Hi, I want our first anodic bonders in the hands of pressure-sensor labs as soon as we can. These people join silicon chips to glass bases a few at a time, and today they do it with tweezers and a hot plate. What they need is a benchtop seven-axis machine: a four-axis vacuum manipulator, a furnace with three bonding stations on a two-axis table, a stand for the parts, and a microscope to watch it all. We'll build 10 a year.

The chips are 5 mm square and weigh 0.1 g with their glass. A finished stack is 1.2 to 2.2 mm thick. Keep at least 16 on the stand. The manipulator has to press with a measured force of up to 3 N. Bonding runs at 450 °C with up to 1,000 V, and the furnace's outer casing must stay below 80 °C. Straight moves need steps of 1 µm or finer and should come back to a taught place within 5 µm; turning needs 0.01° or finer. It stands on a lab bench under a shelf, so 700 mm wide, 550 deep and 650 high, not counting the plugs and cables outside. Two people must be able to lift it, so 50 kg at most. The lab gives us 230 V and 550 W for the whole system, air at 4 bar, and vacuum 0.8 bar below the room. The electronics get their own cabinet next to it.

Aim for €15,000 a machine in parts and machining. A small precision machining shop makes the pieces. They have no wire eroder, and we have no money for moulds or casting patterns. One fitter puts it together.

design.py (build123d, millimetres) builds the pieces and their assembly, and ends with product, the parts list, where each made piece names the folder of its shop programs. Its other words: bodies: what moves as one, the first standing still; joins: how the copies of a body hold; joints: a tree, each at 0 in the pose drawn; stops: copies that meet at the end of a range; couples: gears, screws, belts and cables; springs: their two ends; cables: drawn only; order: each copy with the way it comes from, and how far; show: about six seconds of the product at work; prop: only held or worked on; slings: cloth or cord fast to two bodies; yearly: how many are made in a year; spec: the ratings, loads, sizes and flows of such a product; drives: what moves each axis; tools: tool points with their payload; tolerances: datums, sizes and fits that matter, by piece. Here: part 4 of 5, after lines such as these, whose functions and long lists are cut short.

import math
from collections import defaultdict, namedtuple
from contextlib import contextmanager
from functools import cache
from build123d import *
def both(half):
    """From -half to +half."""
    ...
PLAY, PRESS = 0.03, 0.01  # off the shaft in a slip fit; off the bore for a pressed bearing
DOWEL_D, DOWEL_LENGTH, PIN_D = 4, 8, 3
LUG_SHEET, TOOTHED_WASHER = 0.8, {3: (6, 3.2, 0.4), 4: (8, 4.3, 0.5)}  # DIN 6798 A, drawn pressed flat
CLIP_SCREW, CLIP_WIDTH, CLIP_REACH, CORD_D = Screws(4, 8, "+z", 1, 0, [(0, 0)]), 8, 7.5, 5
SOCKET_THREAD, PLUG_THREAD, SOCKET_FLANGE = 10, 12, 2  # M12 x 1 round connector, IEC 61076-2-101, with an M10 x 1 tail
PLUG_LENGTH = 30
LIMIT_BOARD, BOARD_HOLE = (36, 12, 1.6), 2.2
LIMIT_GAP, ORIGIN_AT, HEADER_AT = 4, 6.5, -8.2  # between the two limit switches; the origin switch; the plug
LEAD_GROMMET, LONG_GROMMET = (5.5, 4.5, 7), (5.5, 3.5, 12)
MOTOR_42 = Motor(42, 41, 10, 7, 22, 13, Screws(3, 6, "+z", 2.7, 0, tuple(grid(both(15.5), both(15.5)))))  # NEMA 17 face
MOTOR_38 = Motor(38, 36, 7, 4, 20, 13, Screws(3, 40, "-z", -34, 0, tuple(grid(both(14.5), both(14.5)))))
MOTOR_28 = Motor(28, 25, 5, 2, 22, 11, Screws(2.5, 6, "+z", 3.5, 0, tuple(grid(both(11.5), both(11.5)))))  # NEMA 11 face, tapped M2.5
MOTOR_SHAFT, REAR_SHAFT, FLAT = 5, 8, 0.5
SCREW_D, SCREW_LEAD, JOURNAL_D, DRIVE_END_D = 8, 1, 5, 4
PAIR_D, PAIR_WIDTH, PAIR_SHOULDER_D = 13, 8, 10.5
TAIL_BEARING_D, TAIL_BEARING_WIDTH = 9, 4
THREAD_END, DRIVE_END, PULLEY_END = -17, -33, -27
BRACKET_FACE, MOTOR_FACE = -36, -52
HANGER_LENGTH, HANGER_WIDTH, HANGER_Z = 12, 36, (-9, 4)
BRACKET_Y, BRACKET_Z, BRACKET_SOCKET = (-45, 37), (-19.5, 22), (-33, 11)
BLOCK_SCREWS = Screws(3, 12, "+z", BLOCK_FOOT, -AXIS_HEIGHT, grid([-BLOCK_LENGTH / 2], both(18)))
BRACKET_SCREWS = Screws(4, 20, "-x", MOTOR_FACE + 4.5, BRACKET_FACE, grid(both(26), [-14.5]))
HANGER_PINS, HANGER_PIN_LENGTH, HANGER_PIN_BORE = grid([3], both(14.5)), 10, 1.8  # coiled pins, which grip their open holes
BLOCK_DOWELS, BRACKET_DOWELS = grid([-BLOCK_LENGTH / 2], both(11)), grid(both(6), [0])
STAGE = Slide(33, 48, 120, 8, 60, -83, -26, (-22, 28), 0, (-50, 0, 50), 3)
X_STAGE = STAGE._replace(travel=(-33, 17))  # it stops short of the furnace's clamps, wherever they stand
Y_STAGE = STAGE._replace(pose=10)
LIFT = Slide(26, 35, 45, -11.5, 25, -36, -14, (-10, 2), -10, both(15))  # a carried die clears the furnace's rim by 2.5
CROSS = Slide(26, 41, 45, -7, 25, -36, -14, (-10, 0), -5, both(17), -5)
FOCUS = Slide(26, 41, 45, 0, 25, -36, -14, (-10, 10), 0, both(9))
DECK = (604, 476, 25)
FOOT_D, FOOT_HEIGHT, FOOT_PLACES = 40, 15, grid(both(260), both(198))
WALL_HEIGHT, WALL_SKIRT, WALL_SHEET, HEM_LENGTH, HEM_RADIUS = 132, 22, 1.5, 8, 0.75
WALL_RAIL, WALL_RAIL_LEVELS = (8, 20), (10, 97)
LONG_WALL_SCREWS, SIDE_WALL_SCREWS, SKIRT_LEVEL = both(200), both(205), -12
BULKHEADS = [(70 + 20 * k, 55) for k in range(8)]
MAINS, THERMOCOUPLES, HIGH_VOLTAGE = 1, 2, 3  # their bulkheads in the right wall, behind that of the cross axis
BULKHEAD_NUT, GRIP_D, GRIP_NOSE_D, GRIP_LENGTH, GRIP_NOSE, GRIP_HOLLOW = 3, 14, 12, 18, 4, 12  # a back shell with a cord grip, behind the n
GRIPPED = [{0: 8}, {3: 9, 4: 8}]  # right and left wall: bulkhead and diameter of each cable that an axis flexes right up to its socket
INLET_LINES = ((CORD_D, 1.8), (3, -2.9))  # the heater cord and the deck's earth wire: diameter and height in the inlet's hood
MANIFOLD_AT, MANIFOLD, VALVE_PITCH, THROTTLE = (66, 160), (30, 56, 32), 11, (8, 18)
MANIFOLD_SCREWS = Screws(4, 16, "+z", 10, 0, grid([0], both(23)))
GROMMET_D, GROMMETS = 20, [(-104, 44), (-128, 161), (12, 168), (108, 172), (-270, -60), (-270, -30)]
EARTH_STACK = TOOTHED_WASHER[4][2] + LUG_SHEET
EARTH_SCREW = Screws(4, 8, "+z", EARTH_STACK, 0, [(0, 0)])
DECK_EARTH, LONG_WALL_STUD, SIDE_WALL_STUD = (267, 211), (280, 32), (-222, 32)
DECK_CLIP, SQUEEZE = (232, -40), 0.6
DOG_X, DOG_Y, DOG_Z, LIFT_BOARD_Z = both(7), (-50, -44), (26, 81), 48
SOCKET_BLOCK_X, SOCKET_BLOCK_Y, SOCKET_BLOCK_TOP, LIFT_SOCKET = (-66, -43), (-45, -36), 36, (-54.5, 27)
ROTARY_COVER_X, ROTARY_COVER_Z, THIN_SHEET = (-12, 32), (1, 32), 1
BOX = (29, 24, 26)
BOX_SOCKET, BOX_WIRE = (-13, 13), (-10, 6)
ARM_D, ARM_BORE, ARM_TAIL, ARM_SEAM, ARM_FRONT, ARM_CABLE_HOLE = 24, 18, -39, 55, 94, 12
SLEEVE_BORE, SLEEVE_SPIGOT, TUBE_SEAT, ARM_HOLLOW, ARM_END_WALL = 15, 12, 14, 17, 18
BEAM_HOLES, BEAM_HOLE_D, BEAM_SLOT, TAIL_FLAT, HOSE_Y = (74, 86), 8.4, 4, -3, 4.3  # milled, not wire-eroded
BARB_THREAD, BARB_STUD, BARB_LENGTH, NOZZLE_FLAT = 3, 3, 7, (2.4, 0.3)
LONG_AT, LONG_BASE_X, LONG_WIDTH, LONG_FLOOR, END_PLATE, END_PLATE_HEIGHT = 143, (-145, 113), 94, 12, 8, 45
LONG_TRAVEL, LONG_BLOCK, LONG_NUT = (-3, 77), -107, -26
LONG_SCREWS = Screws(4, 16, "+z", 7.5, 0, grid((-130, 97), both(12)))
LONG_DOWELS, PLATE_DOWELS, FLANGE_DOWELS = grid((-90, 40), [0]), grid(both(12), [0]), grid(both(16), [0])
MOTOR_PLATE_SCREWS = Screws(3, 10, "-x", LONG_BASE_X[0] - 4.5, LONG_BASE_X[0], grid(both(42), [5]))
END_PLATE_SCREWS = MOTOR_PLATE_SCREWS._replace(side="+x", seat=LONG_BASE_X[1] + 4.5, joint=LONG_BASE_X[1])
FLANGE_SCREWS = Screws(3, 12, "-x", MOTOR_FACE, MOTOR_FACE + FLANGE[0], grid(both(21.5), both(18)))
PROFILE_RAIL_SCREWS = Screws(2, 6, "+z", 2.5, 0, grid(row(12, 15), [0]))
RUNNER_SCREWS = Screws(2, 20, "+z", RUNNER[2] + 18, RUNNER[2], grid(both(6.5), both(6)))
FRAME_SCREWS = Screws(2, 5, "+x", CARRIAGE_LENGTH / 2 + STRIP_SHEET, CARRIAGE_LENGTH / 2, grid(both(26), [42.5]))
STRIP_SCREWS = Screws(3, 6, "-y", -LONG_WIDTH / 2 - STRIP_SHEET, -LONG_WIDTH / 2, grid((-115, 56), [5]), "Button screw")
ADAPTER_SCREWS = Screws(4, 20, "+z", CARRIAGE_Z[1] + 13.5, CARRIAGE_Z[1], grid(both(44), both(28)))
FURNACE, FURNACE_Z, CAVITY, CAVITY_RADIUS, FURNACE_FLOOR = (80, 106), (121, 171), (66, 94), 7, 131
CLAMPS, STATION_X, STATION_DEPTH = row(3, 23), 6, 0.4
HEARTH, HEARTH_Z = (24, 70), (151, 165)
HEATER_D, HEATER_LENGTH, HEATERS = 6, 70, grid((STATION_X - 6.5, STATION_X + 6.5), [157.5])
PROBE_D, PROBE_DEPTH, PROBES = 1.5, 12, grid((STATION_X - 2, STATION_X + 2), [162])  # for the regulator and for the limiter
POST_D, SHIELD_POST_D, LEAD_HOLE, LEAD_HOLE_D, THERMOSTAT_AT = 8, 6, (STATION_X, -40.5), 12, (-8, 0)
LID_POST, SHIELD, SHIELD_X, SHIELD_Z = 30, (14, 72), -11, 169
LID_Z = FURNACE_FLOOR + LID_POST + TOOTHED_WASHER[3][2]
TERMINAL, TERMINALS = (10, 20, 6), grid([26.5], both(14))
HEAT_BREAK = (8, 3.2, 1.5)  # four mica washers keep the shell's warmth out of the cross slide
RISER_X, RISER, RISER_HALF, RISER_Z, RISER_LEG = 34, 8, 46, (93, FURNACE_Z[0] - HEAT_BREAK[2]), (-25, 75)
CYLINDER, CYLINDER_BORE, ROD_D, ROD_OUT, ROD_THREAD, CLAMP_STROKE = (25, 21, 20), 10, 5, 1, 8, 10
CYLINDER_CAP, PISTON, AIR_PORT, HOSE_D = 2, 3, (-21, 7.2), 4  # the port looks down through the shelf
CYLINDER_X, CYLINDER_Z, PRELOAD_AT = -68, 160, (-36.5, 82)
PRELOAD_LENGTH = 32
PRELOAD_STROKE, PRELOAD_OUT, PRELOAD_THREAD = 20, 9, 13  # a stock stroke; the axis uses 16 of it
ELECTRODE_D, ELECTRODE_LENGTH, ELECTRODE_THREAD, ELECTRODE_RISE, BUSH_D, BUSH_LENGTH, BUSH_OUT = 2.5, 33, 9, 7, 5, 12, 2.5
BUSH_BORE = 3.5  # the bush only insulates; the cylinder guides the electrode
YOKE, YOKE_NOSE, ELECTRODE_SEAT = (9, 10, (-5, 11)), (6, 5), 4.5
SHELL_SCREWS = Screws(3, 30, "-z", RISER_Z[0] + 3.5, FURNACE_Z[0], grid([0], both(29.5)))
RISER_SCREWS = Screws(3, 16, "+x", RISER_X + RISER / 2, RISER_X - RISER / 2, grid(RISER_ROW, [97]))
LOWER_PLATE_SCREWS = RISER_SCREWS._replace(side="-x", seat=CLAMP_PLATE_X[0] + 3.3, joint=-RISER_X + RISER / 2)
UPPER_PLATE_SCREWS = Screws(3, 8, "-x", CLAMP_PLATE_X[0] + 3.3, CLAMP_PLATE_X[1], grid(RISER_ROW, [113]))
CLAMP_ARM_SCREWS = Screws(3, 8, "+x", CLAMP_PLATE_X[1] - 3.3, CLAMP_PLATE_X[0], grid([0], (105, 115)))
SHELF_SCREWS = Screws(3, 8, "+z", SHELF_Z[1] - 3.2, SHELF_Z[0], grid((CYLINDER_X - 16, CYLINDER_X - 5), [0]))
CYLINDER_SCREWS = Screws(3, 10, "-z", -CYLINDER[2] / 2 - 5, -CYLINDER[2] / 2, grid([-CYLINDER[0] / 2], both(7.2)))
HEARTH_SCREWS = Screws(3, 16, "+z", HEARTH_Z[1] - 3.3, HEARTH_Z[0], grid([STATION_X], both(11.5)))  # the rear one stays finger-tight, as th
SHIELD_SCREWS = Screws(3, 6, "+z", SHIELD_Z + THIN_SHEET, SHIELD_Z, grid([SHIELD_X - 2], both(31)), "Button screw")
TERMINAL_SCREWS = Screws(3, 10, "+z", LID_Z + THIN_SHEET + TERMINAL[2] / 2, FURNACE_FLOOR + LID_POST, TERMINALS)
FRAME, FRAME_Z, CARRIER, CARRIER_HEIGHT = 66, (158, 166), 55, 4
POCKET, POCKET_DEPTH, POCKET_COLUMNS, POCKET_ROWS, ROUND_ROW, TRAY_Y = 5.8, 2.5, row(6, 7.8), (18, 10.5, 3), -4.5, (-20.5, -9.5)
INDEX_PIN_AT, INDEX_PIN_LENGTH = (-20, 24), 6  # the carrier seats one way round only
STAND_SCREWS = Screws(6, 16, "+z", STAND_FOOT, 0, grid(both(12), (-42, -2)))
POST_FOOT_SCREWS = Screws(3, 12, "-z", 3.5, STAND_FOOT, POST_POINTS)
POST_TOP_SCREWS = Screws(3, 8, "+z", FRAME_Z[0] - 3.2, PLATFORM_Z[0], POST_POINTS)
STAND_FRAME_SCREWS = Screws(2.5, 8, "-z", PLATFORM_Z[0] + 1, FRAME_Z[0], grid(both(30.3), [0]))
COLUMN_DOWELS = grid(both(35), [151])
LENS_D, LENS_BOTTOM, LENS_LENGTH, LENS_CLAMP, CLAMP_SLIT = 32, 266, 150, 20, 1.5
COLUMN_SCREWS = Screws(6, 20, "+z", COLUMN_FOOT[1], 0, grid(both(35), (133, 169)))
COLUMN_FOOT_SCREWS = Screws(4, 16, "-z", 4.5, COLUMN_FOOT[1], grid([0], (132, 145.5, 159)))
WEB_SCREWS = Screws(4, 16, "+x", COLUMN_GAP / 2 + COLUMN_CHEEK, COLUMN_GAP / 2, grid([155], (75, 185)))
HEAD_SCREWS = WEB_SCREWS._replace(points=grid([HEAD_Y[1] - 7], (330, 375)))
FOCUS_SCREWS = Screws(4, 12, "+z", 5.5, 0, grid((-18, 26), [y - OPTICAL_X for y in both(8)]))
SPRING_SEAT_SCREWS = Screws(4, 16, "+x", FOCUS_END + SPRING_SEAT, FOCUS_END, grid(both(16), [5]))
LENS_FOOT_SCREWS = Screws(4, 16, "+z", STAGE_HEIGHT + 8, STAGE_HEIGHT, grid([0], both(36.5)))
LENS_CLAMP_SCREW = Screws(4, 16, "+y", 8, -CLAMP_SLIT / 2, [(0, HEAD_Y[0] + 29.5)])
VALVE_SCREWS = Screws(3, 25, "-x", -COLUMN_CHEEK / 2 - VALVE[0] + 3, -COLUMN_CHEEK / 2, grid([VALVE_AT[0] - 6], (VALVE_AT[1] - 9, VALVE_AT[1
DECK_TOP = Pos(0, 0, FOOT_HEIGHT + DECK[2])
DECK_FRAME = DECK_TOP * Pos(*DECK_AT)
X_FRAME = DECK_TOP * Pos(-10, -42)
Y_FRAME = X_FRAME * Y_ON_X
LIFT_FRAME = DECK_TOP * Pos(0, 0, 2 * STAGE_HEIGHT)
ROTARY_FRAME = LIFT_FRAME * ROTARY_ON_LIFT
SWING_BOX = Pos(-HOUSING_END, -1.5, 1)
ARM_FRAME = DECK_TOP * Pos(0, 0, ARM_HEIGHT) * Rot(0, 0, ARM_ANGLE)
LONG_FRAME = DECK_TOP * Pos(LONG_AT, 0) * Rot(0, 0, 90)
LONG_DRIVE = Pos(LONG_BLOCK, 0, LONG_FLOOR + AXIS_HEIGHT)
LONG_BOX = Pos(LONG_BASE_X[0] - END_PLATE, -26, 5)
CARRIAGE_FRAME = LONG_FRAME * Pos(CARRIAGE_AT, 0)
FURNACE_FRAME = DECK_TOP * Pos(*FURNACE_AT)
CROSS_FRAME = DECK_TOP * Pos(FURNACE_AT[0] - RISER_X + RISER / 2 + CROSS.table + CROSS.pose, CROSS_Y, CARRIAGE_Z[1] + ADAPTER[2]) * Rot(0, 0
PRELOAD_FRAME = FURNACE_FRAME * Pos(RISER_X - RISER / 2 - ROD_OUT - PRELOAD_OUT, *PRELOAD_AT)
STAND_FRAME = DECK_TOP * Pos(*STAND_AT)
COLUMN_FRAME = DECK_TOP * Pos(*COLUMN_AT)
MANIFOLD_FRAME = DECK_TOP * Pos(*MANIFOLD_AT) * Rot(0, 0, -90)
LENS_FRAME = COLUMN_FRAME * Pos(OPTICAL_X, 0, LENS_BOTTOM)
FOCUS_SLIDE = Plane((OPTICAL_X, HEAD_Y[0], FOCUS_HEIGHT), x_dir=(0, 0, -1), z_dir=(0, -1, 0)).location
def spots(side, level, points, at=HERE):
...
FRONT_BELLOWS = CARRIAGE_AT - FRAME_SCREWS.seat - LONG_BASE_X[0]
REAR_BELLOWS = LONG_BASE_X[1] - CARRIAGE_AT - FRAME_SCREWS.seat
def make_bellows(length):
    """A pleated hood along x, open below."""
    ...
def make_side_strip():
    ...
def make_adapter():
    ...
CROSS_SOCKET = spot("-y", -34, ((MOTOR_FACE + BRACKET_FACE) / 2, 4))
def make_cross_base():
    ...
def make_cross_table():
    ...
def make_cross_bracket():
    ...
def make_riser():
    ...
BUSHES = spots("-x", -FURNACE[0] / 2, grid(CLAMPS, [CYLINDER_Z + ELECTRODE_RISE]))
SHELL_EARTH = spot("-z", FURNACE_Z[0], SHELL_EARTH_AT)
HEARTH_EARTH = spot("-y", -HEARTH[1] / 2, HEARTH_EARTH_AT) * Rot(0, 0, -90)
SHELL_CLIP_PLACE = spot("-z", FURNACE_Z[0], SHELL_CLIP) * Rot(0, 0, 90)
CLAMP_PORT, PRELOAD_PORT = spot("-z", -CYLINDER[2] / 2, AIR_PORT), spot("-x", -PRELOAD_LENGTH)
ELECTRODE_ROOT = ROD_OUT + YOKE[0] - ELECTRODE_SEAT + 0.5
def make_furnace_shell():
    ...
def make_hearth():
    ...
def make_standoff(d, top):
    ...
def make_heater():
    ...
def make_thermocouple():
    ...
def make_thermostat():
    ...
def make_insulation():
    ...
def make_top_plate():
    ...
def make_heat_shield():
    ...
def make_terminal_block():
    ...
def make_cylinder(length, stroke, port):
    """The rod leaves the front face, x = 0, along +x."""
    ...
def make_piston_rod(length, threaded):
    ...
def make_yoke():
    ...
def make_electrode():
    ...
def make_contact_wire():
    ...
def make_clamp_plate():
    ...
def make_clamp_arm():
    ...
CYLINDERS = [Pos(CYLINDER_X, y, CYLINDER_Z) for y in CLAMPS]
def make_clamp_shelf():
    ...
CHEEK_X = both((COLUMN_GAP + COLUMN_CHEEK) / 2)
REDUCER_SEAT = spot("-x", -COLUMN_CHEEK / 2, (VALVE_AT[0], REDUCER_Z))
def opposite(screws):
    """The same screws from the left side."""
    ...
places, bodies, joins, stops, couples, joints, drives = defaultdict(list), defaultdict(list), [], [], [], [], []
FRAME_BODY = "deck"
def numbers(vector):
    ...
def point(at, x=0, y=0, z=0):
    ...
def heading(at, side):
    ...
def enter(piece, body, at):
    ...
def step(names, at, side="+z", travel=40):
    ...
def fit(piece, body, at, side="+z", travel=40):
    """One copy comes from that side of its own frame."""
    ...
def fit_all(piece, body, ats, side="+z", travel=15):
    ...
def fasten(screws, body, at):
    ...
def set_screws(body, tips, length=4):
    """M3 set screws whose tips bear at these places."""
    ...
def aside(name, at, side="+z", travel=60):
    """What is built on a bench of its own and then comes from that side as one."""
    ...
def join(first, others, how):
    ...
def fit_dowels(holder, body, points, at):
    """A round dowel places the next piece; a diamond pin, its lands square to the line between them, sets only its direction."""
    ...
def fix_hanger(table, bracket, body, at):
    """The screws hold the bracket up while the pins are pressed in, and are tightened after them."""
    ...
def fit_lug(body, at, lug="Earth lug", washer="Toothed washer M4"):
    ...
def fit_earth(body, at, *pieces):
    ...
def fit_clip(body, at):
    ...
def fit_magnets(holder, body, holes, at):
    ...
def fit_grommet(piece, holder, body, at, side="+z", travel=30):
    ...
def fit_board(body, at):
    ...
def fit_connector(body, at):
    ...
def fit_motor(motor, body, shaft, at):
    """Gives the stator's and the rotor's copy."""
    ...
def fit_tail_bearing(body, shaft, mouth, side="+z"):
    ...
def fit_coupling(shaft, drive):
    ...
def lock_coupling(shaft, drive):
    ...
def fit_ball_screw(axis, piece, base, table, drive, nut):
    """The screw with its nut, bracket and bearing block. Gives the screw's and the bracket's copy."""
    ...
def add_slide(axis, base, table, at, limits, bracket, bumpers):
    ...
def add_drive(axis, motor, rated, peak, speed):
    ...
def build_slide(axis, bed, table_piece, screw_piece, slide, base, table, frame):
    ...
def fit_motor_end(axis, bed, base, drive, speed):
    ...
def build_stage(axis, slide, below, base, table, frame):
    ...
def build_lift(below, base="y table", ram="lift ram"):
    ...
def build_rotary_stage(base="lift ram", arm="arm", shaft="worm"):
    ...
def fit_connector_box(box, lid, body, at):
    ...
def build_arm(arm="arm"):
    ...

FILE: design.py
def build_long_axis(deck, axis="furnace along", base=FRAME_BODY, table="carriage"):
    frame, at, drive, shaft = LONG_FRAME, CARRIAGE_FRAME, LONG_FRAME * LONG_DRIVE, "furnace along screw"
    fit_dowels(deck, base, LONG_DOWELS, frame)
    bed = fit("Long base", base, frame)
    fasten(LONG_SCREWS, base, frame)
    fit_board(base, frame * LONG_BOARD)
    bumpers = fit_all("Bumper", base, [frame * place for place in LONG_BUMPERS])
    for rail, runners in zip(PROFILE_RAILS, (RUNNERS[:2], RUNNERS[2:])):
        fit("Profile rail", base, frame * rail)
        fasten(PROFILE_RAIL_SCREWS, base, frame * rail)
        for runner in runners:
            fit("Runner block", table, at * runner, "+x")
    fit_dowels(bed, base, BLOCK_DOWELS, drive * BLOCK_SEAT)
    for place in PLATE_SEATS:
        fit_dowels(bed, base, PLATE_DOWELS, frame * place)
    with aside(f"{axis} drive", frame):
        screw, bracket = fit_ball_screw(axis, "Long ball screw", base, table, drive, at * LONG_NUT_PLACE)
    fasten(BLOCK_SCREWS, base, drive)
    with aside("carriage", frame):
        carriage = fit("Carriage", table, at)
        fit_magnets(carriage, table, LONG_MAGNETS, at)
        frames = []
        for end in BOTH_ENDS:
            frames.append(fit("Bellows frame", table, at * end, "+x"))
            fasten(FRAME_SCREWS, table, at * end)
    for runner in RUNNERS:
        fasten(RUNNER_SCREWS, table, at * runner)
    _, tail = fit_tail_bearing(base, shaft, frame * TAIL_SEAT, "-z")
    join(tail, [screw], "glue")  # retaining compound, on the inner ring only
    end_plate = fit("End plate", base, frame, "+x")
    fasten(END_PLATE_SCREWS, base, frame)
    fix_hanger(carriage, bracket, table, at * LONG_NUT_PLACE)
    fit_coupling(shaft, drive)
    motor_plate = fit("Motor plate", base, frame, "-x")
    fasten(MOTOR_PLATE_SCREWS, base, frame)
    fit_grommet("Long lead grommet", motor_plate, base, frame * PLATE_LEADS * Pos(0, 0, -END_PLATE))
    fit_dowels(motor_plate, base, FLANGE_DOWELS, drive * FLANGE_SEAT)
    with aside("long axis motor", frame, "-x"):
        fit("Motor flange", base, drive)
        add_drive(axis, fit_motor(MOTOR_42, base, shaft, drive * MOTOR_PLACE), 600, 780, 10)
    fasten(FLANGE_SCREWS, base, drive)
    lock_coupling(shaft, drive)
    fit_connector_box("Black connector box", "Black box lid", base, frame * LONG_BOX)
    join(fit("Front bellows", base, frame * Pos(LONG_BASE_X[0], 0)), [motor_plate, frames[1]], "glue")  # self-adhesive cuffs, which peel off
    join(fit("Rear bellows", base, frame * Pos(LONG_BASE_X[1] - REAR_BELLOWS, 0)), [end_plate, frames[0]], "glue")
    fit("Side strip", base, frame, "-y")
    fasten(STRIP_SCREWS, base, frame)
    add_slide(axis, base, table, at * LONG_NUT_PLACE, LONG_TRAVEL, bracket, bumpers)


def fit_cylinder(barrel, piston, body, moving, at, out=0):
    names = [enter(barrel, body, at), enter(piston, moving, at * Pos(out, 0))]
    step(names, at)
    return names


def build_cross_axis(axis="furnace across", base="carriage", table="furnace"):
    drive, shaft = CROSS_FRAME * drive_frame(CROSS), "furnace across screw"
    fit("Adapter", base, CARRIAGE_FRAME)
    with aside("cross base", CROSS_FRAME):
        bed = fit("Cross base", base, CROSS_FRAME)
        fit_cylinder("Preload cylinder", "Preload rod", base, table, PRELOAD_FRAME, PRELOAD_OUT)  # keeps the nut on one flank
        fasten(CYLINDER_SCREWS, base, PRELOAD_FRAME)
    fasten(ADAPTER_SCREWS, base, CARRIAGE_FRAME)
    build_slide(axis, bed, "Cross table", "Short ball screw", CROSS, base, table, CROSS_FRAME)
    fit_dowels(bed, base, BRACKET_DOWELS, drive * BRACKET_SEAT)
    fit_coupling(shaft, drive)


def fit_cross_motor(axis="furnace across", base="carriage"):
    drive, shaft = CROSS_FRAME * drive_frame(CROSS), "furnace across screw"
    with aside("cross motor", drive, "-x"):
        fit("Cross bracket", base, drive)
        add_drive(axis, fit_motor(MOTOR_28, base, shaft, drive * MOTOR_PLACE), 100, 170, 5)
    fasten(BRACKET_SCREWS, base, drive)
    fit_connector(base, drive * CROSS_SOCKET)
    lock_coupling(shaft, drive)


def build_furnace(body="furnace"):
    frame = FURNACE_FRAME
    risers = [frame * Pos(x, 0) for x in both(RISER_X)]
    with aside("furnace", frame):
        shell = fit("Furnace shell", body, frame)
        fit_grommet("Furnace grommet", shell, body, spot("+z", FURNACE_Z[0], LEAD_HOLE, frame), "-z")
        fit("Thermostat", body, spot("-z", FURNACE_Z[0], THERMOSTAT_AT, frame))
        fit_earth(body, frame * SHELL_EARTH)
        fit_clip(body, frame * SHELL_CLIP_PLACE)
        fit_all("Hearth post", body, spots("+z", FURNACE_FLOOR, HEARTH_SCREWS.points, frame))
        fit_all("Shield post", body, spots("+z", FURNACE_FLOOR, SHIELD_SCREWS.points, frame))
        fit_all("Top plate spacer", body, spots("+z", FURNACE_FLOOR, TERMINALS, frame))  # their bare threads earth the top plate
        for riser in risers:
            fit_all("Mica washer", body, spots("-z", FURNACE_Z[0], SHELL_SCREWS.points, riser))
            fit("Riser", body, riser, "-z")
            fasten(SHELL_SCREWS, body, riser)
    fasten(RISER_SCREWS, body, frame)
    fit("Nut M3", body, spot("+x", RISER_X + RISER / 2, PRELOAD_AT, frame))
    fit("Insulation", body, frame)
    with aside("hearth", frame):
        hearth = fit("Hearth", body, frame)
        fit_all("Cartridge heater", body, spots("-y", -HEATER_LENGTH / 2, HEATERS, frame))
        set_screws(body, spots("-z", HEATERS[0][1] - (HEATER_D - PLAY) / 2, [(x, 0) for x, z in HEATERS], frame), 3)
        for probe in fit_all("Thermocouple", body, spots("-y", -HEARTH[1] / 2, PROBES, frame)):
            join(probe, [hearth], "glue")  # ceramic cement for 1000 C
        fit_earth(body, frame * HEARTH_EARTH, "Hearth earth lug", "Hearth spring washer")
    fasten(HEARTH_SCREWS, body, frame)
    fit_all("Toothed washer M3", body, spots("+z", TERMINAL_SCREWS.joint, TERMINALS, frame))
    fit("Top plate", body, frame)
    fit_all("Terminal block", body, spots("+z", LID_Z + THIN_SHEET, TERMINALS, frame))
    fasten(TERMINAL_SCREWS, body, frame)
    for bush in fit_all("Electrode bush", body, [frame * place * Pos(0, 0, BUSH_OUT - BUSH_LENGTH) for place in BUSHES]):
        join(bush, [shell], "glue")  # ceramic cement for 1000 C
    fit("Heat shield", body, frame)
    fasten(SHIELD_SCREWS, body, frame)

def build_clamps(body="furnace"):
    frame = FURNACE_FRAME
    with aside("clamps", frame, "-x"):
        fit("Clamp plate", body, frame)
        fit("Clamp arm", body, frame, "-x")
        fasten(CLAMP_ARM_SCREWS, body, frame)
        fit("Clamp shelf", body, frame)
        fasten(SHELF_SCREWS, body, frame)
    fasten(LOWER_PLATE_SCREWS, body, frame)
    fasten(UPPER_PLATE_SCREWS, body, frame)
    for k, place in enumerate(CYLINDERS, 1):
        clamp, at = f"clamp {k}", frame * place
        with aside(f"{clamp} unit", frame, "-x"):
            cylinder = fit_cylinder("Cylinder", "Piston rod", body, clamp, at)
            fit("Yoke", clamp, at * Pos(ROD_OUT, 0), "+x")
            root, terminal = at * Pos(ELECTRODE_ROOT, 0, ELECTRODE_RISE), spot("+x", ROD_OUT + YOKE[0], (0, ELECTRODE_RISE), at)
            electrode = fit("Electrode", clamp, root, "+x")
            fit("Cathode lug", clamp, terminal * Rot(0, 0, 210))
            fit("Nut M2.5", clamp, terminal * Pos(0, 0, ELECTRODE_D / 5))
            join(fit("Contact wire", clamp, root, "+x"), [electrode], "crimp")
        fasten(CYLINDER_SCREWS, body, at)  # with the electrode centred in its bush
        joints.append({"name": clamp, "type": "slide", "on": body, "moves": clamp, "at": point(at), "axis": heading(at, "+x"), "range": [0, CLAMP_STROKE]})
        stops.extend({"joint": clamp, "at": end, "between": cylinder[::-1]} for end in (0, CLAMP_STROKE))
        add_drive(clamp, cylinder, 20, 25, 50)  # 31 N of air, less the return spring; its speed controller passes 1.2 l/min


def build_stand(body=FRAME_BODY):
    frame = STAND_FRAME
    with aside("stand", frame):
        fit("Stand foot", body, frame)
        fit("Stand post", body, frame)
        fasten(POST_FOOT_SCREWS, body, frame)
    fasten(STAND_SCREWS, body, frame)
    fit("Platform", body, frame)
    fasten(POST_TOP_SCREWS, body, frame)
    nest = fit("Carrier frame", body, frame)
    fasten(STAND_FRAME_SCREWS, body, frame)
    join(fit("Index pin", body, spot("+z", FRAME_Z[0], INDEX_PIN_AT, frame)), [nest], "press")
    carrier = fit("Carrier", body, frame * Pos(0, 0, FRAME_Z[1] - CARRIER_HEIGHT))
    join(carrier, [nest], "rests")
    loaded = [(POCKET_COLUMNS[column], POCKET_ROWS[line]) for column, line in ((3, 0), (4, 0), (4, 1), (5, 1), (4, 2), (5, 2))]
    for die in fit_all("Sensor die", body, spots("+z", FRAME_Z[1] - POCKET_DEPTH, loaded, frame)):
        join(die, [carrier], "rests")


def build_column(deck, axis="focus", body=FRAME_BODY, head="microscope"):
    frame, slide = COLUMN_FRAME, COLUMN_FRAME * FOCUS_SLIDE
    cheeks = [frame * Pos(x, 0) for x in CHEEK_X]
    fit_dowels(deck, body, COLUMN_DOWELS, frame)
    with aside("column", frame):
        fit("Column foot", body, frame)
        for at in cheeks:
            fit("Column cheek", body, at)
            fasten(COLUMN_FOOT_SCREWS, body, at)
        for piece, screws in (("Column web", WEB_SCREWS), ("Column head", HEAD_SCREWS)):
            fit(piece, body, frame)
            fasten(screws, body, frame)
            fasten(opposite(screws), body, frame)
        fit("Vacuum valve", body, cheeks[0], "-x")
        fasten(VALVE_SCREWS, body, cheeks[0])
        fit("Hose reducer", body, cheeks[0] * REDUCER_SEAT)
        bed = fit("Focus base", body, slide)
        fasten(FOCUS_SCREWS, body, slide)
        build_slide(axis, bed, "Focus table", "Short ball screw", FOCUS, body, head, slide)
        fit("Balance spring", body, SPRING_PLACE)
        fit("Spring seat", body, slide, "+x")
        fasten(SPRING_SEAT_SCREWS, body, slide)
        fit_motor_end(axis, bed, body, slide * drive_frame(FOCUS), 5)
        with aside("microscope", slide):
            join(fit("Lens clamp", head, slide), [fit("Zoom lens", head, LENS_FRAME, travel=100)], "clamp")
            fasten(LENS_CLAMP_SCREW, head, slide)
            fit("Ring light", head, LENS_FRAME, "-z")
            fit("Camera", head, LENS_FRAME * Pos(0, 0, LENS_LENGTH))
        fasten(LENS_FOOT_SCREWS, head, slide)
    fasten(COLUMN_SCREWS, body, frame)


SPRING_PLACE = COLUMN_FRAME * FOCUS_SLIDE * nut_frame(FOCUS) * spot("+x", HANGER_LENGTH)


def wall_earth(wall, stud):
    """The lug on a wall's inner face; it points away from the corner."""
    return spot("-y", 0, stud, DECK_FRAME * wall) * Rot(0, 0, 180 if stud[0] > 0 else 0)


def build_surround(body=FRAME_BODY):
    for kind, walls, along, stud in (("Long", LONG_WALLS, LONG_WALL_SCREWS, LONG_WALL_STUD), ("Side", SIDE_WALLS, SIDE_WALL_SCREWS, SIDE_WALL_STUD)):
        for k, wall in enumerate(walls, 1):
            at = DECK_FRAME * wall
            with aside(f"{kind.lower()} wall {k}", at, "+y"):
                fit(f"{kind} wall", body, at)
                fit_all(f"{kind} wall rail", body, [at * Pos(0, 0, z) for z in WALL_RAIL_LEVELS], "-y")
                fasten(wall_screws(along, WALL_RAIL_LEVELS), body, at)
                fasten(wall_screws(*zip(stud)), body, at)
                fit_lug(body, wall_earth(wall, stud))
                fit("Nut M4", body, wall_earth(wall, stud) * Pos(0, 0, EARTH_STACK))
                if kind == "Side":
                    holes = bulkhead_places(at)
                    special = ("Mains socket", "Thermocouple socket", "High voltage socket") if k == 1 else ()
                    for piece, hole in zip(special, holes[MAINS:]):
                        fit(piece, body, hole)
                    fit_all("Wall socket", body, holes[:MAINS] + holes[MAINS + len(special):-1])
                    fit("Hose union", body, holes[-1])
                    fit_all("Bulkhead nut", body, [hole * Pos(0, 0, -WALL_SHEET - BULKHEAD_NUT) for hole in holes], "-z")
                    if special:
                        fit("Inlet hood", body, holes[MAINS] * GRIP_SEAT)
                    for number, d in GRIPPED[k - 1].items():
                        fit(f"Cord grip {d}", body, holes[number] * GRIP_SEAT)
            fasten(wall_screws((*along, 0), [SKIRT_LEVEL]), body, at)
            if kind == "Side":
                fasten(CORNER_SCREWS, body, at)


def build_machine():
    deck = fit("Deck", FRAME_BODY, DECK_FRAME)
    fit_all("Foot", FRAME_BODY, spots("+z", -DECK[2] - FOOT_HEIGHT, FOOT_PLACES, DECK_FRAME), "-z")
    for place in DECK_EARTHS:
        fit_earth(FRAME_BODY, DECK_FRAME * place)
    for k, place in enumerate(spots("+z", 0, GROMMETS, DECK_TOP)):
        fit_grommet("Grommet" if k else "Gripping grommet", deck, FRAME_BODY, place)
    x_table = build_stage("x", X_STAGE, deck, FRAME_BODY, "x table", X_FRAME)
    y_table = build_stage("y", Y_STAGE, x_table, "x table", "y table", Y_FRAME)
    build_long_axis(deck)
    build_cross_axis()
    build_furnace()
    fit_clip(FRAME_BODY, DECK_CLIP_FRAME)
    build_clamps()
    fit_cross_motor()
    build_lift(y_table)
    build_rotary_stage()
    build_arm()
    build_stand()
    build_column(deck)
    with aside("manifold", MANIFOLD_FRAME):
        fit("Valve manifold", FRAME_BODY, MANIFOLD_FRAME)
        fit_all("Speed controller", FRAME_BODY, [MANIFOLD_FRAME * outlet for outlet in OUTLETS])
    fasten(MANIFOLD_SCREWS, FRAME_BODY, MANIFOLD_FRAME)
    build_surround()
    for joint in joints:
        if joint["name"] in ("y", "swing"):
            joint["after"] = {"lift": LIFT.travel[1] - LIFT.pose}  # the needle rises over the furnace's rim before it travels


build_machine()


# ================================================================ Cables and hoses
def on(body, frame, *points):
    return [(body, point(frame, *place)) for place in points]


def lying(*points):
    return on(FRAME_BODY, DECK_TOP, *points)


def cable(d, finish, *stretches):
    way = [station for stretch in stretches for station in stretch]
    ahead = lambda k: Vector(way[k + 1][1]) - Vector(way[k][1]) if 0 <= k < len(way) - 1 else Vector()
    return {"d": d, "finish": finish, "through": [[body, place, numbers((ahead(k - 1) + ahead(k)).normalized())] for k, (body, place) in enumerate(way)]}


def motor_leads(*stretches):
    """A twisted pair for each of the two phases."""
    way = [station for stretch in stretches for station in stretch]
    return [cable(1.4, DARK, [(body, numbers(Vector(place) + Vector(1, 1, 1) * shift)) for body, place in way]) for shift in both(0.5)]


def from_plug(body, socket):
    end = SOCKET_FLANGE + PLUG_LENGTH
    return on(body, socket, (0, 0, end), (0, 0, end + 4))


def to_wall(wall, number):
    return on(FRAME_BODY, bulkhead_places(DECK_FRAME * SIDE_WALLS[wall])[number], (0, 0, -30), (0, 0, -12 if number == HOSE else -8))


def to_grip(wall, number, height=0):
    """Straight through a back shell to its socket."""
    at = bulkhead_places(DECK_FRAME * SIDE_WALLS[wall])[number] * GRIP_SEAT
    return on(FRAME_BODY, at, *[(0, height, z) for z in (GRIP_LENGTH + 6, GRIP_LENGTH, 3.5)])


def under_deck(first, second, shift=0):
    """Down through one grommet and up through another."""
    a, b = Vector(*GROMMETS[first]) + Vector(0, shift), Vector(*GROMMETS[second]) + Vector(0, shift)
    run = (b - a).normalized() * 20
    return lying(*[(p.X, p.Y, z) for p, z in ((a, -2), (a, -20), (a + run / 4, -31), (a + run, -35), (b - run, -35), (b - run / 4, -31), (b, -20), (b, 5))])


def slide_leads(body, frame, slide):
    """The motor's and the limit board's leads to the back of the socket in a motor bracket."""
    drive, (y, z) = frame * drive_frame(slide), BRACKET_SOCKET
    into_socket = on(body, drive, (-30, y, z), (MOTOR_FACE + 8, y, z))
    return [*motor_leads(on(body, drive, (-84, -19, 0), (-78, -22, 4), (-56, -22, 8), (-30, -22, 8), (-24, -27.5, 9.5)), into_socket),
            cable(2, DARK, board_lead(body, frame * board_place(slide)), on(body, drive, (5, -slide.half + 5, -7), (-16, -slide.half + 5, -7), (-22, y - 3, 5)), into_socket)]


def board_lead(body, board):
    return on(body, board, (HEADER_AT, 0, LIMIT_BOARD[2] + 1), (HEADER_AT - 4, 3.8, 3.5), (-20, 3.8, 3))


def at_lug(body, at):
    """Into the barrel of an earth lug."""
    return on(body, at, (19, 0, 2.6), (14, 0, 2.4))


def in_clip(body, at, way=1):
    return on(body, at, *[(way * x, CLIP_REACH, CLIP_SCREW.seat + CORD_D / 2) for x in both(CLIP_WIDTH / 2 + 1)])


RIGHT, LEFT, HOSE = 0, 1, len(BULKHEADS) - 1
DARK, SLATE, PALE, CREAM, RED, EARTH = "black rubber", "#41464e plastic", "#8b918c plastic", "#d9d3bd fabric", "#b3202c plastic", "green and yellow plastic"
HOT_EARTH = "green and yellow fabric"  # nickel wire in glass sleeving, for 600 C, like the cream leads
STAGE_SOCKET = spot("-x", MOTOR_FACE, BRACKET_SOCKET)
BOX_PLUG = spot("-x", -BOX[0], BOX_SOCKET)
CROSS_DRIVE, FOCUS_FRAME = CROSS_FRAME * drive_frame(CROSS), COLUMN_FRAME * FOCUS_SLIDE
ARM_LOOP = [(-75, 60, 186), (-105, 72, 163), (-128, 80, 139), (-170, 94, 112), (-222, 108, 100), (-254, 106, 76), (-238, 92, 52), (-190, 78, 52), (-149, 66, 46),
            (-128, 54, 27), (-109, 46, 14)]
CROSS_LOOP = [(225, 75, 85), (220, 100, 73), (211, 111, 55), (202, 107, 34), (197, 89, 21), (197, 65, 21), (203, 46, 31), (217, 32, 44), (232, 26, 52)]
CORD_END = on("furnace", FURNACE_FRAME, (15.5, -35, 117.5))  # here the heater cord's sheath ends

# The control cabinet holds the supplies, the drivers and the stop button, which cuts 24 V, 230 V and the high voltage; the vacuum stays on.
#   24 V 10 A    seven microstep drivers, 1.2 A a phase at most. One twelve-core cable for each axis carries its motor, 5 V and its three switches:
#                left wall sockets 1 (x), 2 (y), 4 (swing), 5 (lift) and 6 (furnace along); right wall sockets 1 (furnace across) and 5 (focus)
#   24 V 1 A     valve outputs: right socket 7 to the clamps' manifold, left socket 7 to the vacuum valve and its switch; ring light on right socket 6
#   12 V 0.5 A   camera, right socket 6, which also carries its video pair
#   5 V 0.5 A    limit boards, to the motion card's inputs; force amplifier, left socket 3, to its analogue input
#   230 V 2 A    residual-current breaker, 2 A fuse, two-pole contactor and solid-state relay, right socket 2: live through the shell's thermostat
#                to both heaters, neutral back; earth to the deck, the four walls, the shell with its top plate, and the hearth
#   type K       two thermocouples in the hearth, right socket 3: one to the regulator, which works the solid-state relay; the other to a separate
#                limiter, which drops the contactor at 500 C or on an open sensor, and stays off until it is reset
#   1 kV 2 mA    current-limited, right socket 4: a cathode lead to each electrode, live only while it is closed, and the anode lead to the hearth
#   air 0.4 MPa  right union; vacuum, left union
cables = [
    cable(8, SLATE, from_plug(FRAME_BODY, X_FRAME * drive_frame(STAGE) * STAGE_SOCKET), lying((-235, -95, 35)), to_wall(LEFT, 0)),
    *slide_leads(FRAME_BODY, X_FRAME, STAGE),
    cable(8, SLATE, from_plug("x table", Y_FRAME * drive_frame(STAGE) * STAGE_SOCKET),
          on("x table", DECK_TOP, (-42, 164, 69), (-33, 177, 92), (-8, 178, 105), (16, 175, 92), (22, 171, 62)), under_deck(2, 4), lying((-280, -100, 80)),
          to_wall(LEFT, 1)),
    *slide_leads("x table", Y_FRAME, STAGE),
    cable(8, SLATE, from_plug("y table", spot("-y", SOCKET_BLOCK_Y[0], LIFT_SOCKET, LIFT_FRAME)), on("y table", DECK_TOP, (-59, -96, 84), (-70, -113, 72)),
          lying((-76, -138, 55), (-75, -164, 42), (-80, -200, 16), (-115, -222, 6), (-170, -220, 6), (-230, -205, 16), (-285, -197, 50)), to_grip(LEFT, 4)),
    *motor_leads(on("y table", LIFT_FRAME, (-54.5, -32, 27), (-54.5, -37, 27))),
    cable(2, DARK, on("y table", LIFT_FRAME, (0, -53, LIFT_BOARD_Z + HEADER_AT), (-10, -53.5, 34), (-12.5, -53.7, 24), (-12.5, -53.7, 9), (-18, -53.7, 4.5),
                      (-24, -55, 6), (-30, -55, 14), (-41.5, -53.5, 30),
                      (-41.5, -44, 38), (-48, -34, 39), (-54.5, -34, 31), (-54.5, -37, 27))),
    cable(9, SLATE, from_plug("lift ram", ROTARY_FRAME * SWING_BOX * BOX_PLUG), on("lift ram", DECK_TOP, (-72, -90, 156)),
          lying((-88, -103, 145), (-103, -114, 132), (-116, -126, 116), (-124, -138, 98), (-130, -158, 72), (-142, -182, 34), (-180, -196, 7),
                (-240, -186, 14), (-285, -177, 49)), to_grip(LEFT, 3)),
    *motor_leads(on("lift ram", ROTARY_FRAME * SWING_BOX, (-46, 4.5, 10), (-38, 2.2, 11), (-23, 2.2, 13), (-18, -2, 13), (-17, -9, 13), (-21, -13, 13))),
    cable(2, DARK, on("lift ram", ROTARY_FRAME, (HEADER_AT, 29.4, 36), (-13, 29, 40), (-21, 27.5, 37), (-30, 14, 31), (-31, -2, 31), (-37, 0.3, 29),
                      (-48, 0.3, 20)),
          on("lift ram", ROTARY_FRAME * SWING_BOX, (-17.5, 1.2, 14.5), (-18, -3, 14), (-17, -9, 14), (-21, -13, 14))),
    cable(8, SLATE, from_plug(FRAME_BODY, LONG_FRAME * LONG_BOX * BOX_PLUG),
          lying((172, -250, 9), (130, -262, 5), (60, -262, 4.2), (-100, -260, 4.2), (-170, -256, 6), (-240, -230, 20)), to_wall(LEFT, 5)),
    *motor_leads(on(FRAME_BODY, LONG_FRAME * LONG_BOX, (-42, 4.6, 13), (-34, 2.5, 13), (-23, 2.5, 13), (-18, -2, 13), (-17, -9, 13), (-21, -13, 13))),
    cable(2, DARK, board_lead(FRAME_BODY, LONG_FRAME * LONG_BOARD), on(FRAME_BODY, LONG_FRAME, (-50, -35.5, 10), (-140, -35.5, 10.5)),
          on(FRAME_BODY, LONG_FRAME * LONG_BOX, (-4, *BOX_WIRE), (-14, -13, 12), (-21, -13, 13))),
    # The cross axis' cable, 235 long up to its grip, rolls in a U beside the long axis and runs forward under itself to the foremost socket.
    cable(8, SLATE, from_plug("carriage", CROSS_DRIVE * CROSS_SOCKET), on("carriage", DECK_TOP, *CROSS_LOOP[:2]), lying(*CROSS_LOOP[2:]),
          to_grip(RIGHT, 0)),
    *motor_leads(on("carriage", CROSS_DRIVE, (-74, -14, 4), (-68, -19, 4), (-56, -20, 4), (-48, -20, 4), (-44, -26, 4))),
    cable(2, DARK, board_lead("carriage", CROSS_FRAME * board_place(CROSS)),
          on("carriage", CROSS_DRIVE, (-10, -30, -6), (-30, -20, 4), (-40, -20, 4), (-44, -26, 4))),
    cable(8, DARK, from_plug(FRAME_BODY, FOCUS_FRAME * drive_frame(FOCUS) * STAGE_SOCKET),
          lying((138, 60, 476), (156, 88, 450), (158, 94, 380), (158, 92, 290), (158, 110, 215), (158, 131, 150), (158, 133, 60), (158, 152, 30),
                (185, 176, 30), (225, 150, 44)),
          to_wall(RIGHT, 4)),
    *slide_leads(FRAME_BODY, FOCUS_FRAME, FOCUS),
    cable(8, SLATE, on("microscope", LENS_FRAME, (0, 0, LENS_LENGTH + 52), (0, 0, LENS_LENGTH + 60)),
          lying((164, 44, 514), (166, 92, 470), (166, 94, 380), (166, 92, 290), (166, 108, 215), (167, 131, 150), (167, 133, 70), (167, 156, 42),
                (187, 177, 42), (227, 157, 55)),
          to_wall(RIGHT, 5)),
    cable(6, DARK, on("microscope", LENS_FRAME, (0, 26, 2), (2, 40, 2)),
          lying((175, 85, 262), (175, 108, 215), (176, 130, 150), (176, 133, 78), (176, 160, 52), (190, 178, 54), (228, 157, 64)), to_wall(RIGHT, 5)),
    cable(2.5, "white plastic", on(FRAME_BODY, COLUMN_FRAME, *[(x, y, 178) for x, y in mirrored([(1, 98.5), (21, 98.5), (24.6, 102), (24.6, 163),
                                                                                                 (21, 166.5)])])),  # a cable tie
    # Force signal and vacuum hang side by side in a free loop, about 480 long, between the arm's gland and the deck's gripping grommet.
    # The hose is one length from the barb in the tip holder to the union under the vacuum valve.
    *[cable(0.6, RED, on("arm", ARM_FRAME, (76, 0, 5.2 * way), (73, -2.4, 5.7 * way), (70, -HOSE_Y, 3 * way), (67, -HOSE_Y, 0.5 * way),
                         (56, -HOSE_Y, 0.5 * way), (42, -HOSE_Y, -1))) for way in both(1)],
    cable(6, PALE, on("arm", ARM_FRAME, (13, -1, 1.6), (-10, -2, 0), (ARM_TAIL + ARM_END_WALL, -2, 0), (ARM_TAIL, -2, 0), (ARM_TAIL - 15, -2, -2)),
          lying(*[(x, y - 2, z) for x, y, z in ARM_LOOP]), under_deck(0, 5, -2), lying((-262, -90, 90), (-280, -145, 70)), to_wall(LEFT, 2)),
    cable(3, PALE, on("arm", ARM_FRAME * BARB_SEAT, (0, 0, 3), (0, 0, BARB_LENGTH)),
          on("arm", ARM_FRAME, (107, 1.5, 0), (99, 3.5, 0), (93, HOSE_Y, 0), (80, HOSE_Y, 0), (66, HOSE_Y, 0), (58, HOSE_Y, 0), (50, 4.8, 1.2), (42, 4.9, 2),
             (25, 4.2, 3), (10, 3.6, 3), (-10, 3.3, 0), (ARM_TAIL + ARM_END_WALL, 3.3, 0), (ARM_TAIL, 3.3, 0), (ARM_TAIL - 15, 3.3, -1)),
          lying(*[(x, y + 3.3, z) for x, y, z in ARM_LOOP]), under_deck(0, 3, 3.3),
          lying((112, 172, 24), (128, 152, 100), (128.5, 146, 140), (128.5, 146, 152))),
    cable(HOSE_D, DARK, lying((128.5, 146, 174), (129, 146, 179), (136, 146, 196), (136, 146, 205))),
    cable(4, DARK, lying((126.5, 146, 241), (128, 149, 255), (146, 171, 250), (152, 172, 190), (148, 172, 90), (116, 172, 40)), under_deck(3, 5, 0.5),
          lying((-255, -100, 100), (-275, -235, 75)), to_wall(LEFT, HOSE)),
    cable(4, DARK, lying((137.5, 146, 241), (137.5, 150, 260), (150, 175, 256), (158, 174, 190), (154, 174, 84), (118, 177, 38)), under_deck(3, 5, 5),
          lying((-248, -100, 100), (-272, -215, 80)), to_wall(LEFT, 6)),
    cable(4, DARK, lying((82, 166, 22), (96, 176, 24), (124, 181, 26), (200, 181, 24), (228, 160, 40)), to_wall(RIGHT, 6)),
    # Air. What follows the furnace hangs free from its last point there to the deck, under the middle of the long travel.
    cable(HOSE_D, PALE, lying((94, 152, 5), (102, 153, 8), (116, 184, 44), (200, 186, 56)), to_wall(RIGHT, HOSE)),
    *[cable(HOSE_D, PALE, on("furnace", FURNACE_FRAME * place * CLAMP_PORT, (0, 0, 0), (0, 0, 12), (0, 0, 40)),
            lying((76 + 4.5 * k, y + 6, 14), (76 + 4.5 * k, y + 26, 3), (76 + 4.5 * k, 84, 3)),
            on(FRAME_BODY, MANIFOLD_FRAME * outlet, (0, 0, THROTTLE[1] + 6), (0, 0, THROTTLE[1] - 2)))
      for k, (y, place, outlet) in enumerate(zip(CLAMPS, CYLINDERS, OUTLETS))],
    cable(HOSE_D, PALE, on("carriage", PRELOAD_FRAME, (-PRELOAD_LENGTH, 0, 0), (-37, -2.5, 0), (-41, -13.5, -4), (-58, -15, -6), (-80, -12, -8), (-87, -6, -20)),
          lying((89.5, -42, 8), (89.5, -20, 3), (89.5, 110, 3), (88, 135, 5), (88, 145, 5))),
    # Cathode leads
    *[cable(2.5, RED, on(f"clamp {k + 1}", FURNACE_FRAME, (-57, y - 7.5, 162.5), (-52, y - 10, 160)),
            on("furnace", FURNACE_FRAME, (-45, y - 9, 156), (-62, y - 8, 155), (-65, y - 8, 143), (-63, side, 134), (-76, side, 126), (-78, side, 96)),
            lying(*[(x, y, 14 + 3 * k) for x, y in ((92, side + 4), (93, 40), (92, 108), (92, 120), (98, 123.6), (112, 123.6), (180, 123.6))]),
            lying((197, 121, 8 + 3 * k), (218, 112, 8 + 3 * k)),
            to_wall(RIGHT, HIGH_VOLTAGE))
      for k, (y, side) in enumerate(zip(CLAMPS, (-13, 8, 12)))],
    # The anode and thermocouple leads drop out of the furnace's floor, and are laced to the heater cord.
    cable(3.5, CREAM, on("furnace", FURNACE_FRAME, (5.5, -37.4, 141), (4, -40, 134), (3.5, -41, 121), (2, -52, 113), (0, -70, 97), (16, -80, 82), (44, -78, 56)),
          lying((213, -107, 25), (218, -78, 7), (219, -40, 7), (223, -8, 9), (230, 30, 10)), to_wall(RIGHT, HIGH_VOLTAGE)),
    *[cable(1.5, CREAM, on("furnace", FURNACE_FRAME, (x, -36, z), (x, -42, 160), (6 + side, -43.5, 150), (6 + side, -43, 121), (5 + side, -52, 113),
                           (7 + side, -70, 96), (22 + side, -78, 80 + side), (49 + side, -74, 54 + side)),
            lying((216 + side, -102, 30), (223 + side, -77, 12), (226 + side, -40, 9), (236 + side, 25, 10)), to_wall(RIGHT, THERMOCOUPLES))
      for side, (x, z) in zip((0.5, 2), PROBES)],
    # The heater cord, 3 x 0.75 in glass braid, is held by the inlet's hood and by a clip at each end of its loop, which is 190 long and rolls in a U.
    cable(CORD_D, CREAM, CORD_END, in_clip("furnace", FURNACE_FRAME * SHELL_CLIP_PLACE), on("furnace", FURNACE_FRAME, (16, -66, 106), (27, -78, 89), (53, -77, 63)),
          lying((220, -107, 28), (224, -80, 7)), in_clip(FRAME_BODY, DECK_CLIP_FRAME), lying((224, -10, 4), (223, 34, 6), (222, 60, 22), (225, 56, 45)),
          to_grip(RIGHT, MAINS, INLET_LINES[0][1])),
    # Its cores: live, thermostat, terminal, heaters, terminal, neutral.
    cable(2.5, CREAM, CORD_END, on("furnace", FURNACE_FRAME, (13, -27, 113), (2, -14, 104), (-6, -6, 103), (-8, -4, 107))),
    cable(3.5, CREAM, on("furnace", FURNACE_FRAME, (-8, 4, 107), (0, 30, 112), (20, 58, 113), (46, 54, 122), (56, 10, 140), (60, -26, 162), (55, -28, 178),
                         (44, -24, 185), (31, -21, 185), (26.5, -20.5, 176), (26.5, -20.5, 166))),
    cable(3.5, CREAM, CORD_END, on("furnace", FURNACE_FRAME, (18, -22, 114), (20, 36, 108), (32, 54, 108), (52, 50, 114), (60, 30, 135), (66, 4, 165),
                                   (59, 4, 179), (40, 7.5, 186), (28, 7.5, 178), (26.5, 7.5, 166))),
    *[cable(2.5, CREAM, on("furnace", FURNACE_FRAME, (26.5, y, 166), (25.5, y + 1, 169.8), (21, y + 7, 170), (20, 34, 169.5), (x + 3, 41, 167), (x, 40, 159.5),
                           (x, HEATER_LENGTH / 2, z)))
      for y in (-7.5, 20.5) for x, z in HEATERS],
    # Earth
    cable(2.5, EARTH, CORD_END, on("furnace", FURNACE_FRAME, (14, -28, 118)), at_lug("furnace", FURNACE_FRAME * SHELL_EARTH)),
    cable(2.5, HOT_EARTH, on("furnace", FURNACE_FRAME, (6.5, -37.4, 141), (7, -38, 132), (7, -38, 121), (8, -35, 116), (11, -28, 116)),
          at_lug("furnace", FURNACE_FRAME * SHELL_EARTH)),
    cable(3, EARTH, at_lug(FRAME_BODY, DECK_FRAME * DECK_EARTHS[0])[::-1], lying((240, 126, 3), (244, 70, 10), (234, 48, 35), (235, 44, 48)),
          to_grip(RIGHT, MAINS, INLET_LINES[1][1])),
    *[cable(3, EARTH, at_lug(FRAME_BODY, wall_earth(wall, stud))[::-1], on(FRAME_BODY, DECK_FRAME * earth, (28, side, 14)), at_lug(FRAME_BODY, DECK_FRAME * earth))
      for walls, stud, side in ((LONG_WALLS, LONG_WALL_STUD, -14), (SIDE_WALLS, SIDE_WALL_STUD, 16)) for wall, earth in zip(walls, DECK_EARTHS)],
]

if __name__ == "__main__":
    assembly = Compound(children=[
        *[at * make_deck() for at in places["Deck"]],  # Deck
        *[at * make_foot() for at in places["Foot"]],  # Foot
        *[at * make_lug(EARTH_SCREW.size) for at in places["Earth lug"]],  # Earth lug
        *[at * make_lug(EARTH_SCREW.size) for at in places["Hearth earth lug"]],  # Hearth earth lug
        *[at * make_sleeve(*TOOTHED_WASHER[4]) for at in places["Hearth spring washer"]],  # Hearth spring washer
        *[at * make_sleeve(*TOOTHED_WASHER[4]) for at in places["Toothed washer M4"]],  # Toothed washer M4
        *[at * make_sleeve(*TOOTHED_WASHER[3]) for at in places["Toothed washer M3"]],  # Toothed washer M3
        *[at * make_clip() for at in places["Cord clip"]],  # Cord clip
        *[at * make_grommet() for at in places["Grommet"]],  # Grommet
        *[at * make_twin_seal(GROMMET_D + SQUEEZE, DECK[2]) for at in places["Gripping grommet"]],  # Gripping grommet
        *[at * make_dowel(DOWEL_D, DOWEL_LENGTH) for at in places["Dowel"]],  # Dowel
        *[at * make_diamond_pin() for at in places["Diamond pin"]],  # Diamond pin
        *[at * make_sleeve(PIN_D, HANGER_PIN_BORE, HANGER_PIN_LENGTH) for at in places["Thrust pin"]],  # Thrust pin
        *[at * make_dowel(PIN_D, INDEX_PIN_LENGTH) for at in places["Index pin"]],  # Index pin
        *[at * make_stage_base() for at in places["Stage base"]],  # Stage base
        *[at * make_limit_board() for at in places["Limit board"]],  # Limit board
        *[at * make_rail(STAGE.rail, rollers=True) for at in places["Roller rail 120"]],  # Roller rail 120
        *[at * make_bumper() for at in places["Bumper"]],  # Bumper
        *[at * make_ball_screw(105) for at in places["Stage ball screw"]],  # Stage ball screw
        *[at * make_ball_nut() for at in places["Ball nut"]],  # Ball nut
        *[at * make_nut_bracket() for at in places["Nut bracket"]],  # Nut bracket
        *[at * make_bearing_block() for at in places["Bearing block"]],  # Bearing block
        *[at * make_sleeve(PAIR_D, 8.66, PAIR_WIDTH) for at in places["Bearing pair outer rings"]],  # Bearing pair outer rings

        *[at * make_sleeve(8.6, JOURNAL_D, PAIR_WIDTH) for at in places["Bearing pair inner rings"]],  # Bearing pair inner rings
        *[at * make_nut(JOURNAL_D, 8, 2.5) for at in places["Lock nut"]],  # Lock nut
        *[at * make_bearing_cap() for at in places["Bearing cap"]],  # Bearing cap
        *[at * make_stage_table() for at in places["Stage table"]],  # Stage table
        *[at * make_rail(STAGE.rail, rollers=False) for at in places["Mating rail 120"]],  # Mating rail 120
        *[at * make_rail(STAGE.rail, rollers=False, tapped=True) for at in places["Adjusting rail 120"]],  # Adjusting rail 120
        *[at * make_magnet() for at in places["Magnet"]],  # Magnet
        *[at * make_coupling() for at in places["Coupling"]],  # Coupling
        *[at * make_motor_bracket() for at in places["Motor bracket"]],  # Motor bracket
        *[at * make_socket() for at in places["Socket"]],  # Socket
        *[at * make_plug() for at in places["Plug"]],  # Plug
        *[at * make_motor_stator(MOTOR_38) for at in places["Motor 38 stator"]],  # Motor 38 stator
        *[at * make_motor_rotor(MOTOR_38) for at in places["Motor 38 rotor"]],  # Motor 38 rotor
        *[at * make_motor_front(MOTOR_38) for at in places["Motor 38 front cap"]],  # Motor 38 front cap
        *[at * make_motor_rear(MOTOR_38) for at in places["Motor 38 rear cap"]],  # Motor 38 rear cap
        *[at * make_side_cover() for at in places["Side cover"]],  # Side cover
        *[at * make_long_base() for at in places["Long base"]],  # Long base
        *[at * make_profile_rail() for at in places["Profile rail"]],  # Profile rail
        *[at * make_runner() for at in places["Runner block"]],  # Runner block
        *[at * make_ball_screw(LONG_BASE_X[1] - LONG_BLOCK - 1, tail=7) for at in places["Long ball screw"]],  # Long ball screw
        *[at * make_carriage() for at in places["Carriage"]],  # Carriage
        *[at * make_bellows_frame() for at in places["Bellows frame"]],  # Bellows frame
        *[at * make_end_plate() for at in places["End plate"]],  # End plate
        *[at * make_sleeve(TAIL_BEARING_D, 5.7, TAIL_BEARING_WIDTH) for at in places["Tail bearing outer ring"]],  # Tail bearing outer ring
        *[at * make_sleeve(5.6, DRIVE_END_D, TAIL_BEARING_WIDTH) for at in places["Tail bearing inner ring"]],  # Tail bearing inner ring
        *[at * make_motor_plate() for at in places["Motor plate"]],  # Motor plate
        *[at * make_sleeve(*LONG_GROMMET) for at in places["Long lead grommet"]],  # Long lead grommet
        *[at * make_motor_flange() for at in places["Motor flange"]],  # Motor flange
        *[at * make_motor_stator(MOTOR_42) for at in places["Motor 42 stator"]],  # Motor 42 stator
        *[at * make_motor_rotor(MOTOR_42) for at in places["Motor 42 rotor"]],  # Motor 42 rotor
        *[at * make_motor_front(MOTOR_42) for at in places["Motor 42 front cap"]],  # Motor 42 front cap
        *[at * make_motor_rear(MOTOR_42) for at in places["Motor 42 rear cap"]],  # Motor 42 rear cap
        *[at * make_connector_box() for at in places["Black connector box"]],  # Black connector box
        *[at * make_sleeve(*LEAD_GROMMET) for at in places["Lead grommet"]],  # Lead grommet
        *[at * make_box_lid() for at in places["Black box lid"]],  # Black box lid
        *[at * make_bellows(FRONT_BELLOWS) for at in places["Front bellows"]],  # Front bellows
        *[at * make_bellows(REAR_BELLOWS) for at in places["Rear bellows"]],  # Rear bellows
        *[at * make_side_strip() for at in places["Side strip"]],  # Side strip
        *[at * make_adapter() for at in places["Adapter"]],  # Adapter
        *[at * make_cross_base() for at in places["Cross base"]],  # Cross base
        *[at * make_cylinder(PRELOAD_LENGTH, PRELOAD_STROKE, PRELOAD_PORT) for at in places["Preload cylinder"]],  # Preload cylinder
        *[at * make_piston_rod(PRELOAD_LENGTH, PRELOAD_THREAD) for at in places["Preload rod"]],  # Preload rod
        *[at * make_rail(LIFT.rail, rollers=True) for at in places["Roller rail 45"]],  # Roller rail 45
        *[at * make_ball_screw(52) for at in places["Short ball screw"]],  # Short ball screw
        *[at * make_cross_table() for at in places["Cross table"]],  # Cross table
        *[at * make_rail(LIFT.rail, rollers=False) for at in places["Mating rail 45"]],  # Mating rail 45
        *[at * make_rail(LIFT.rail, rollers=False, tapped=True) for at in places["Adjusting rail 45"]],  # Adjusting rail 45
        *[at * make_furnace_shell() for at in places["Furnace shell"]],  # Furnace shell
        *[at * make_sleeve(LEAD_HOLE_D, LEAD_HOLE_D - 2, FURNACE_FLOOR - FURNACE_Z[0]) for at in places["Furnace grommet"]],  # Furnace grommet
        *[at * make_thermostat() for at in places["Thermostat"]],  # Thermostat
        *[at * make_standoff(POST_D, HEARTH_Z[0]) for at in places["Hearth post"]],  # Hearth post
        *[at * make_standoff(SHIELD_POST_D, SHIELD_Z) for at in places["Shield post"]],  # Shield post
        *[at * make_sleeve(*HEAT_BREAK) for at in places["Mica washer"]],  # Mica washer
        *[at * make_riser() for at in places["Riser"]],  # Riser
        *[at * make_nut(3, 5.5, 2.4) for at in places["Nut M3"]],  # Nut M3
        *[at * make_nut(4, 7, 3.2) for at in places["Nut M4"]],  # Nut M4
        *[at * make_insulation() for at in places["Insulation"]],  # Insulation
        *[at * make_hearth() for at in places["Hearth"]],  # Hearth
        *[at * make_heater() for at in places["Cartridge heater"]],  # Cartridge heater
        *[at * make_thermocouple() for at in places["Thermocouple"]],  # Thermocouple
        *[at * make_standoff(SHIELD_POST_D, FURNACE_FLOOR + LID_POST) for at in places["Top plate spacer"]],  # Top plate spacer
        *[at * make_top_plate() for at in places["Top plate"]],  # Top plate
        *[at * make_terminal_block() for at in places["Terminal block"]],  # Terminal block
        *[at * make_sleeve(BUSH_D, BUSH_BORE, BUSH_LENGTH) for at in places["Electrode bush"]],  # Electrode bush
        *[at * make_heat_shield() for at in places["Heat shield"]],  # Heat shield
        *[at * make_clamp_plate() for at in places["Clamp plate"]],  # Clamp plate
        *[at * make_clamp_arm() for at in places["Clamp arm"]],  # Clamp arm
        *[at * make_clamp_shelf() for at in places["Clamp shelf"]],  # Clamp shelf
        *[at * make_cylinder(CYLINDER[0], CLAMP_STROKE, CLAMP_PORT) for at in places["Cylinder"]],  # Cylinder
        *[at * make_piston_rod(CYLINDER[0], ROD_THREAD) for at in places["Piston rod"]],  # Piston rod
        *[at * make_yoke() for at in places["Yoke"]],  # Yoke
        *[at * make_electrode() for at in places["Electrode"]],  # Electrode
        *[at * make_lug(ELECTRODE_D) for at in places["Cathode lug"]],  # Cathode lug
        *[at * make_nut(2.5, 5, 2) for at in places["Nut M2.5"]],  # Nut M2.5
        *[at * make_contact_wire() for at in places["Contact wire"]],  # Contact wire
        *[at * make_cross_bracket() for at in places["Cross bracket"]],  # Cross bracket
        *[at * make_motor_stator(MOTOR_28) for at in places["Motor 28 stator"]],  # Motor 28 stator
        *[at * make_motor_rotor(MOTOR_28) for at in places["Motor 28 rotor"]],  # Motor 28 rotor
        *[at * make_motor_front(MOTOR_28) for at in places["Motor 28 front cap"]],  # Motor 28 front cap
        *[at * make_motor_rear(MOTOR_28) for at in places["Motor 28 rear cap"]],  # Motor 28 rear cap
        *[at * make_lift_base() for at in places["Lift base"]],  # Lift base
        *[at * make_lift_guide_plate() for at in places["Lift guide plate"]],  # Lift guide plate
        *[at * make_ball_screw(48, PULLEY_END) for at in places["Lift ball screw"]],  # Lift ball screw
        *[at * make_pulley(DRIVE_END_D) for at in places["Screw pulley"]],  # Screw pulley
        *[at * make_pulley(MOTOR_SHAFT) for at in places["Motor pulley"]],  # Motor pulley
        *[at * make_lift_knob() for at in places["Lift knob"]],  # Lift knob
        *[at * make_belt() for at in places["Belt"]],  # Belt
        *[at * make_socket_block() for at in places["Socket block"]],  # Socket block
        *[at * make_lift_ram() for at in places["Lift ram"]],  # Lift ram
        *[at * make_low_lift_cheek() for at in places["Low lift cheek"]],  # Low lift cheek
        *[at * make_lift_cheek() for at in places["Lift cheek"]],  # Lift cheek
        *[at * make_lift_front() for at in places["Lift front"]],  # Lift front
        *[at * make_lift_dog() for at in places["Lift dog"]],  # Lift dog
        *[at * make_lift_hood() for at in places["Lift hood"]],  # Lift hood
        *[at * make_lift_top() for at in places["Lift top"]],  # Lift top
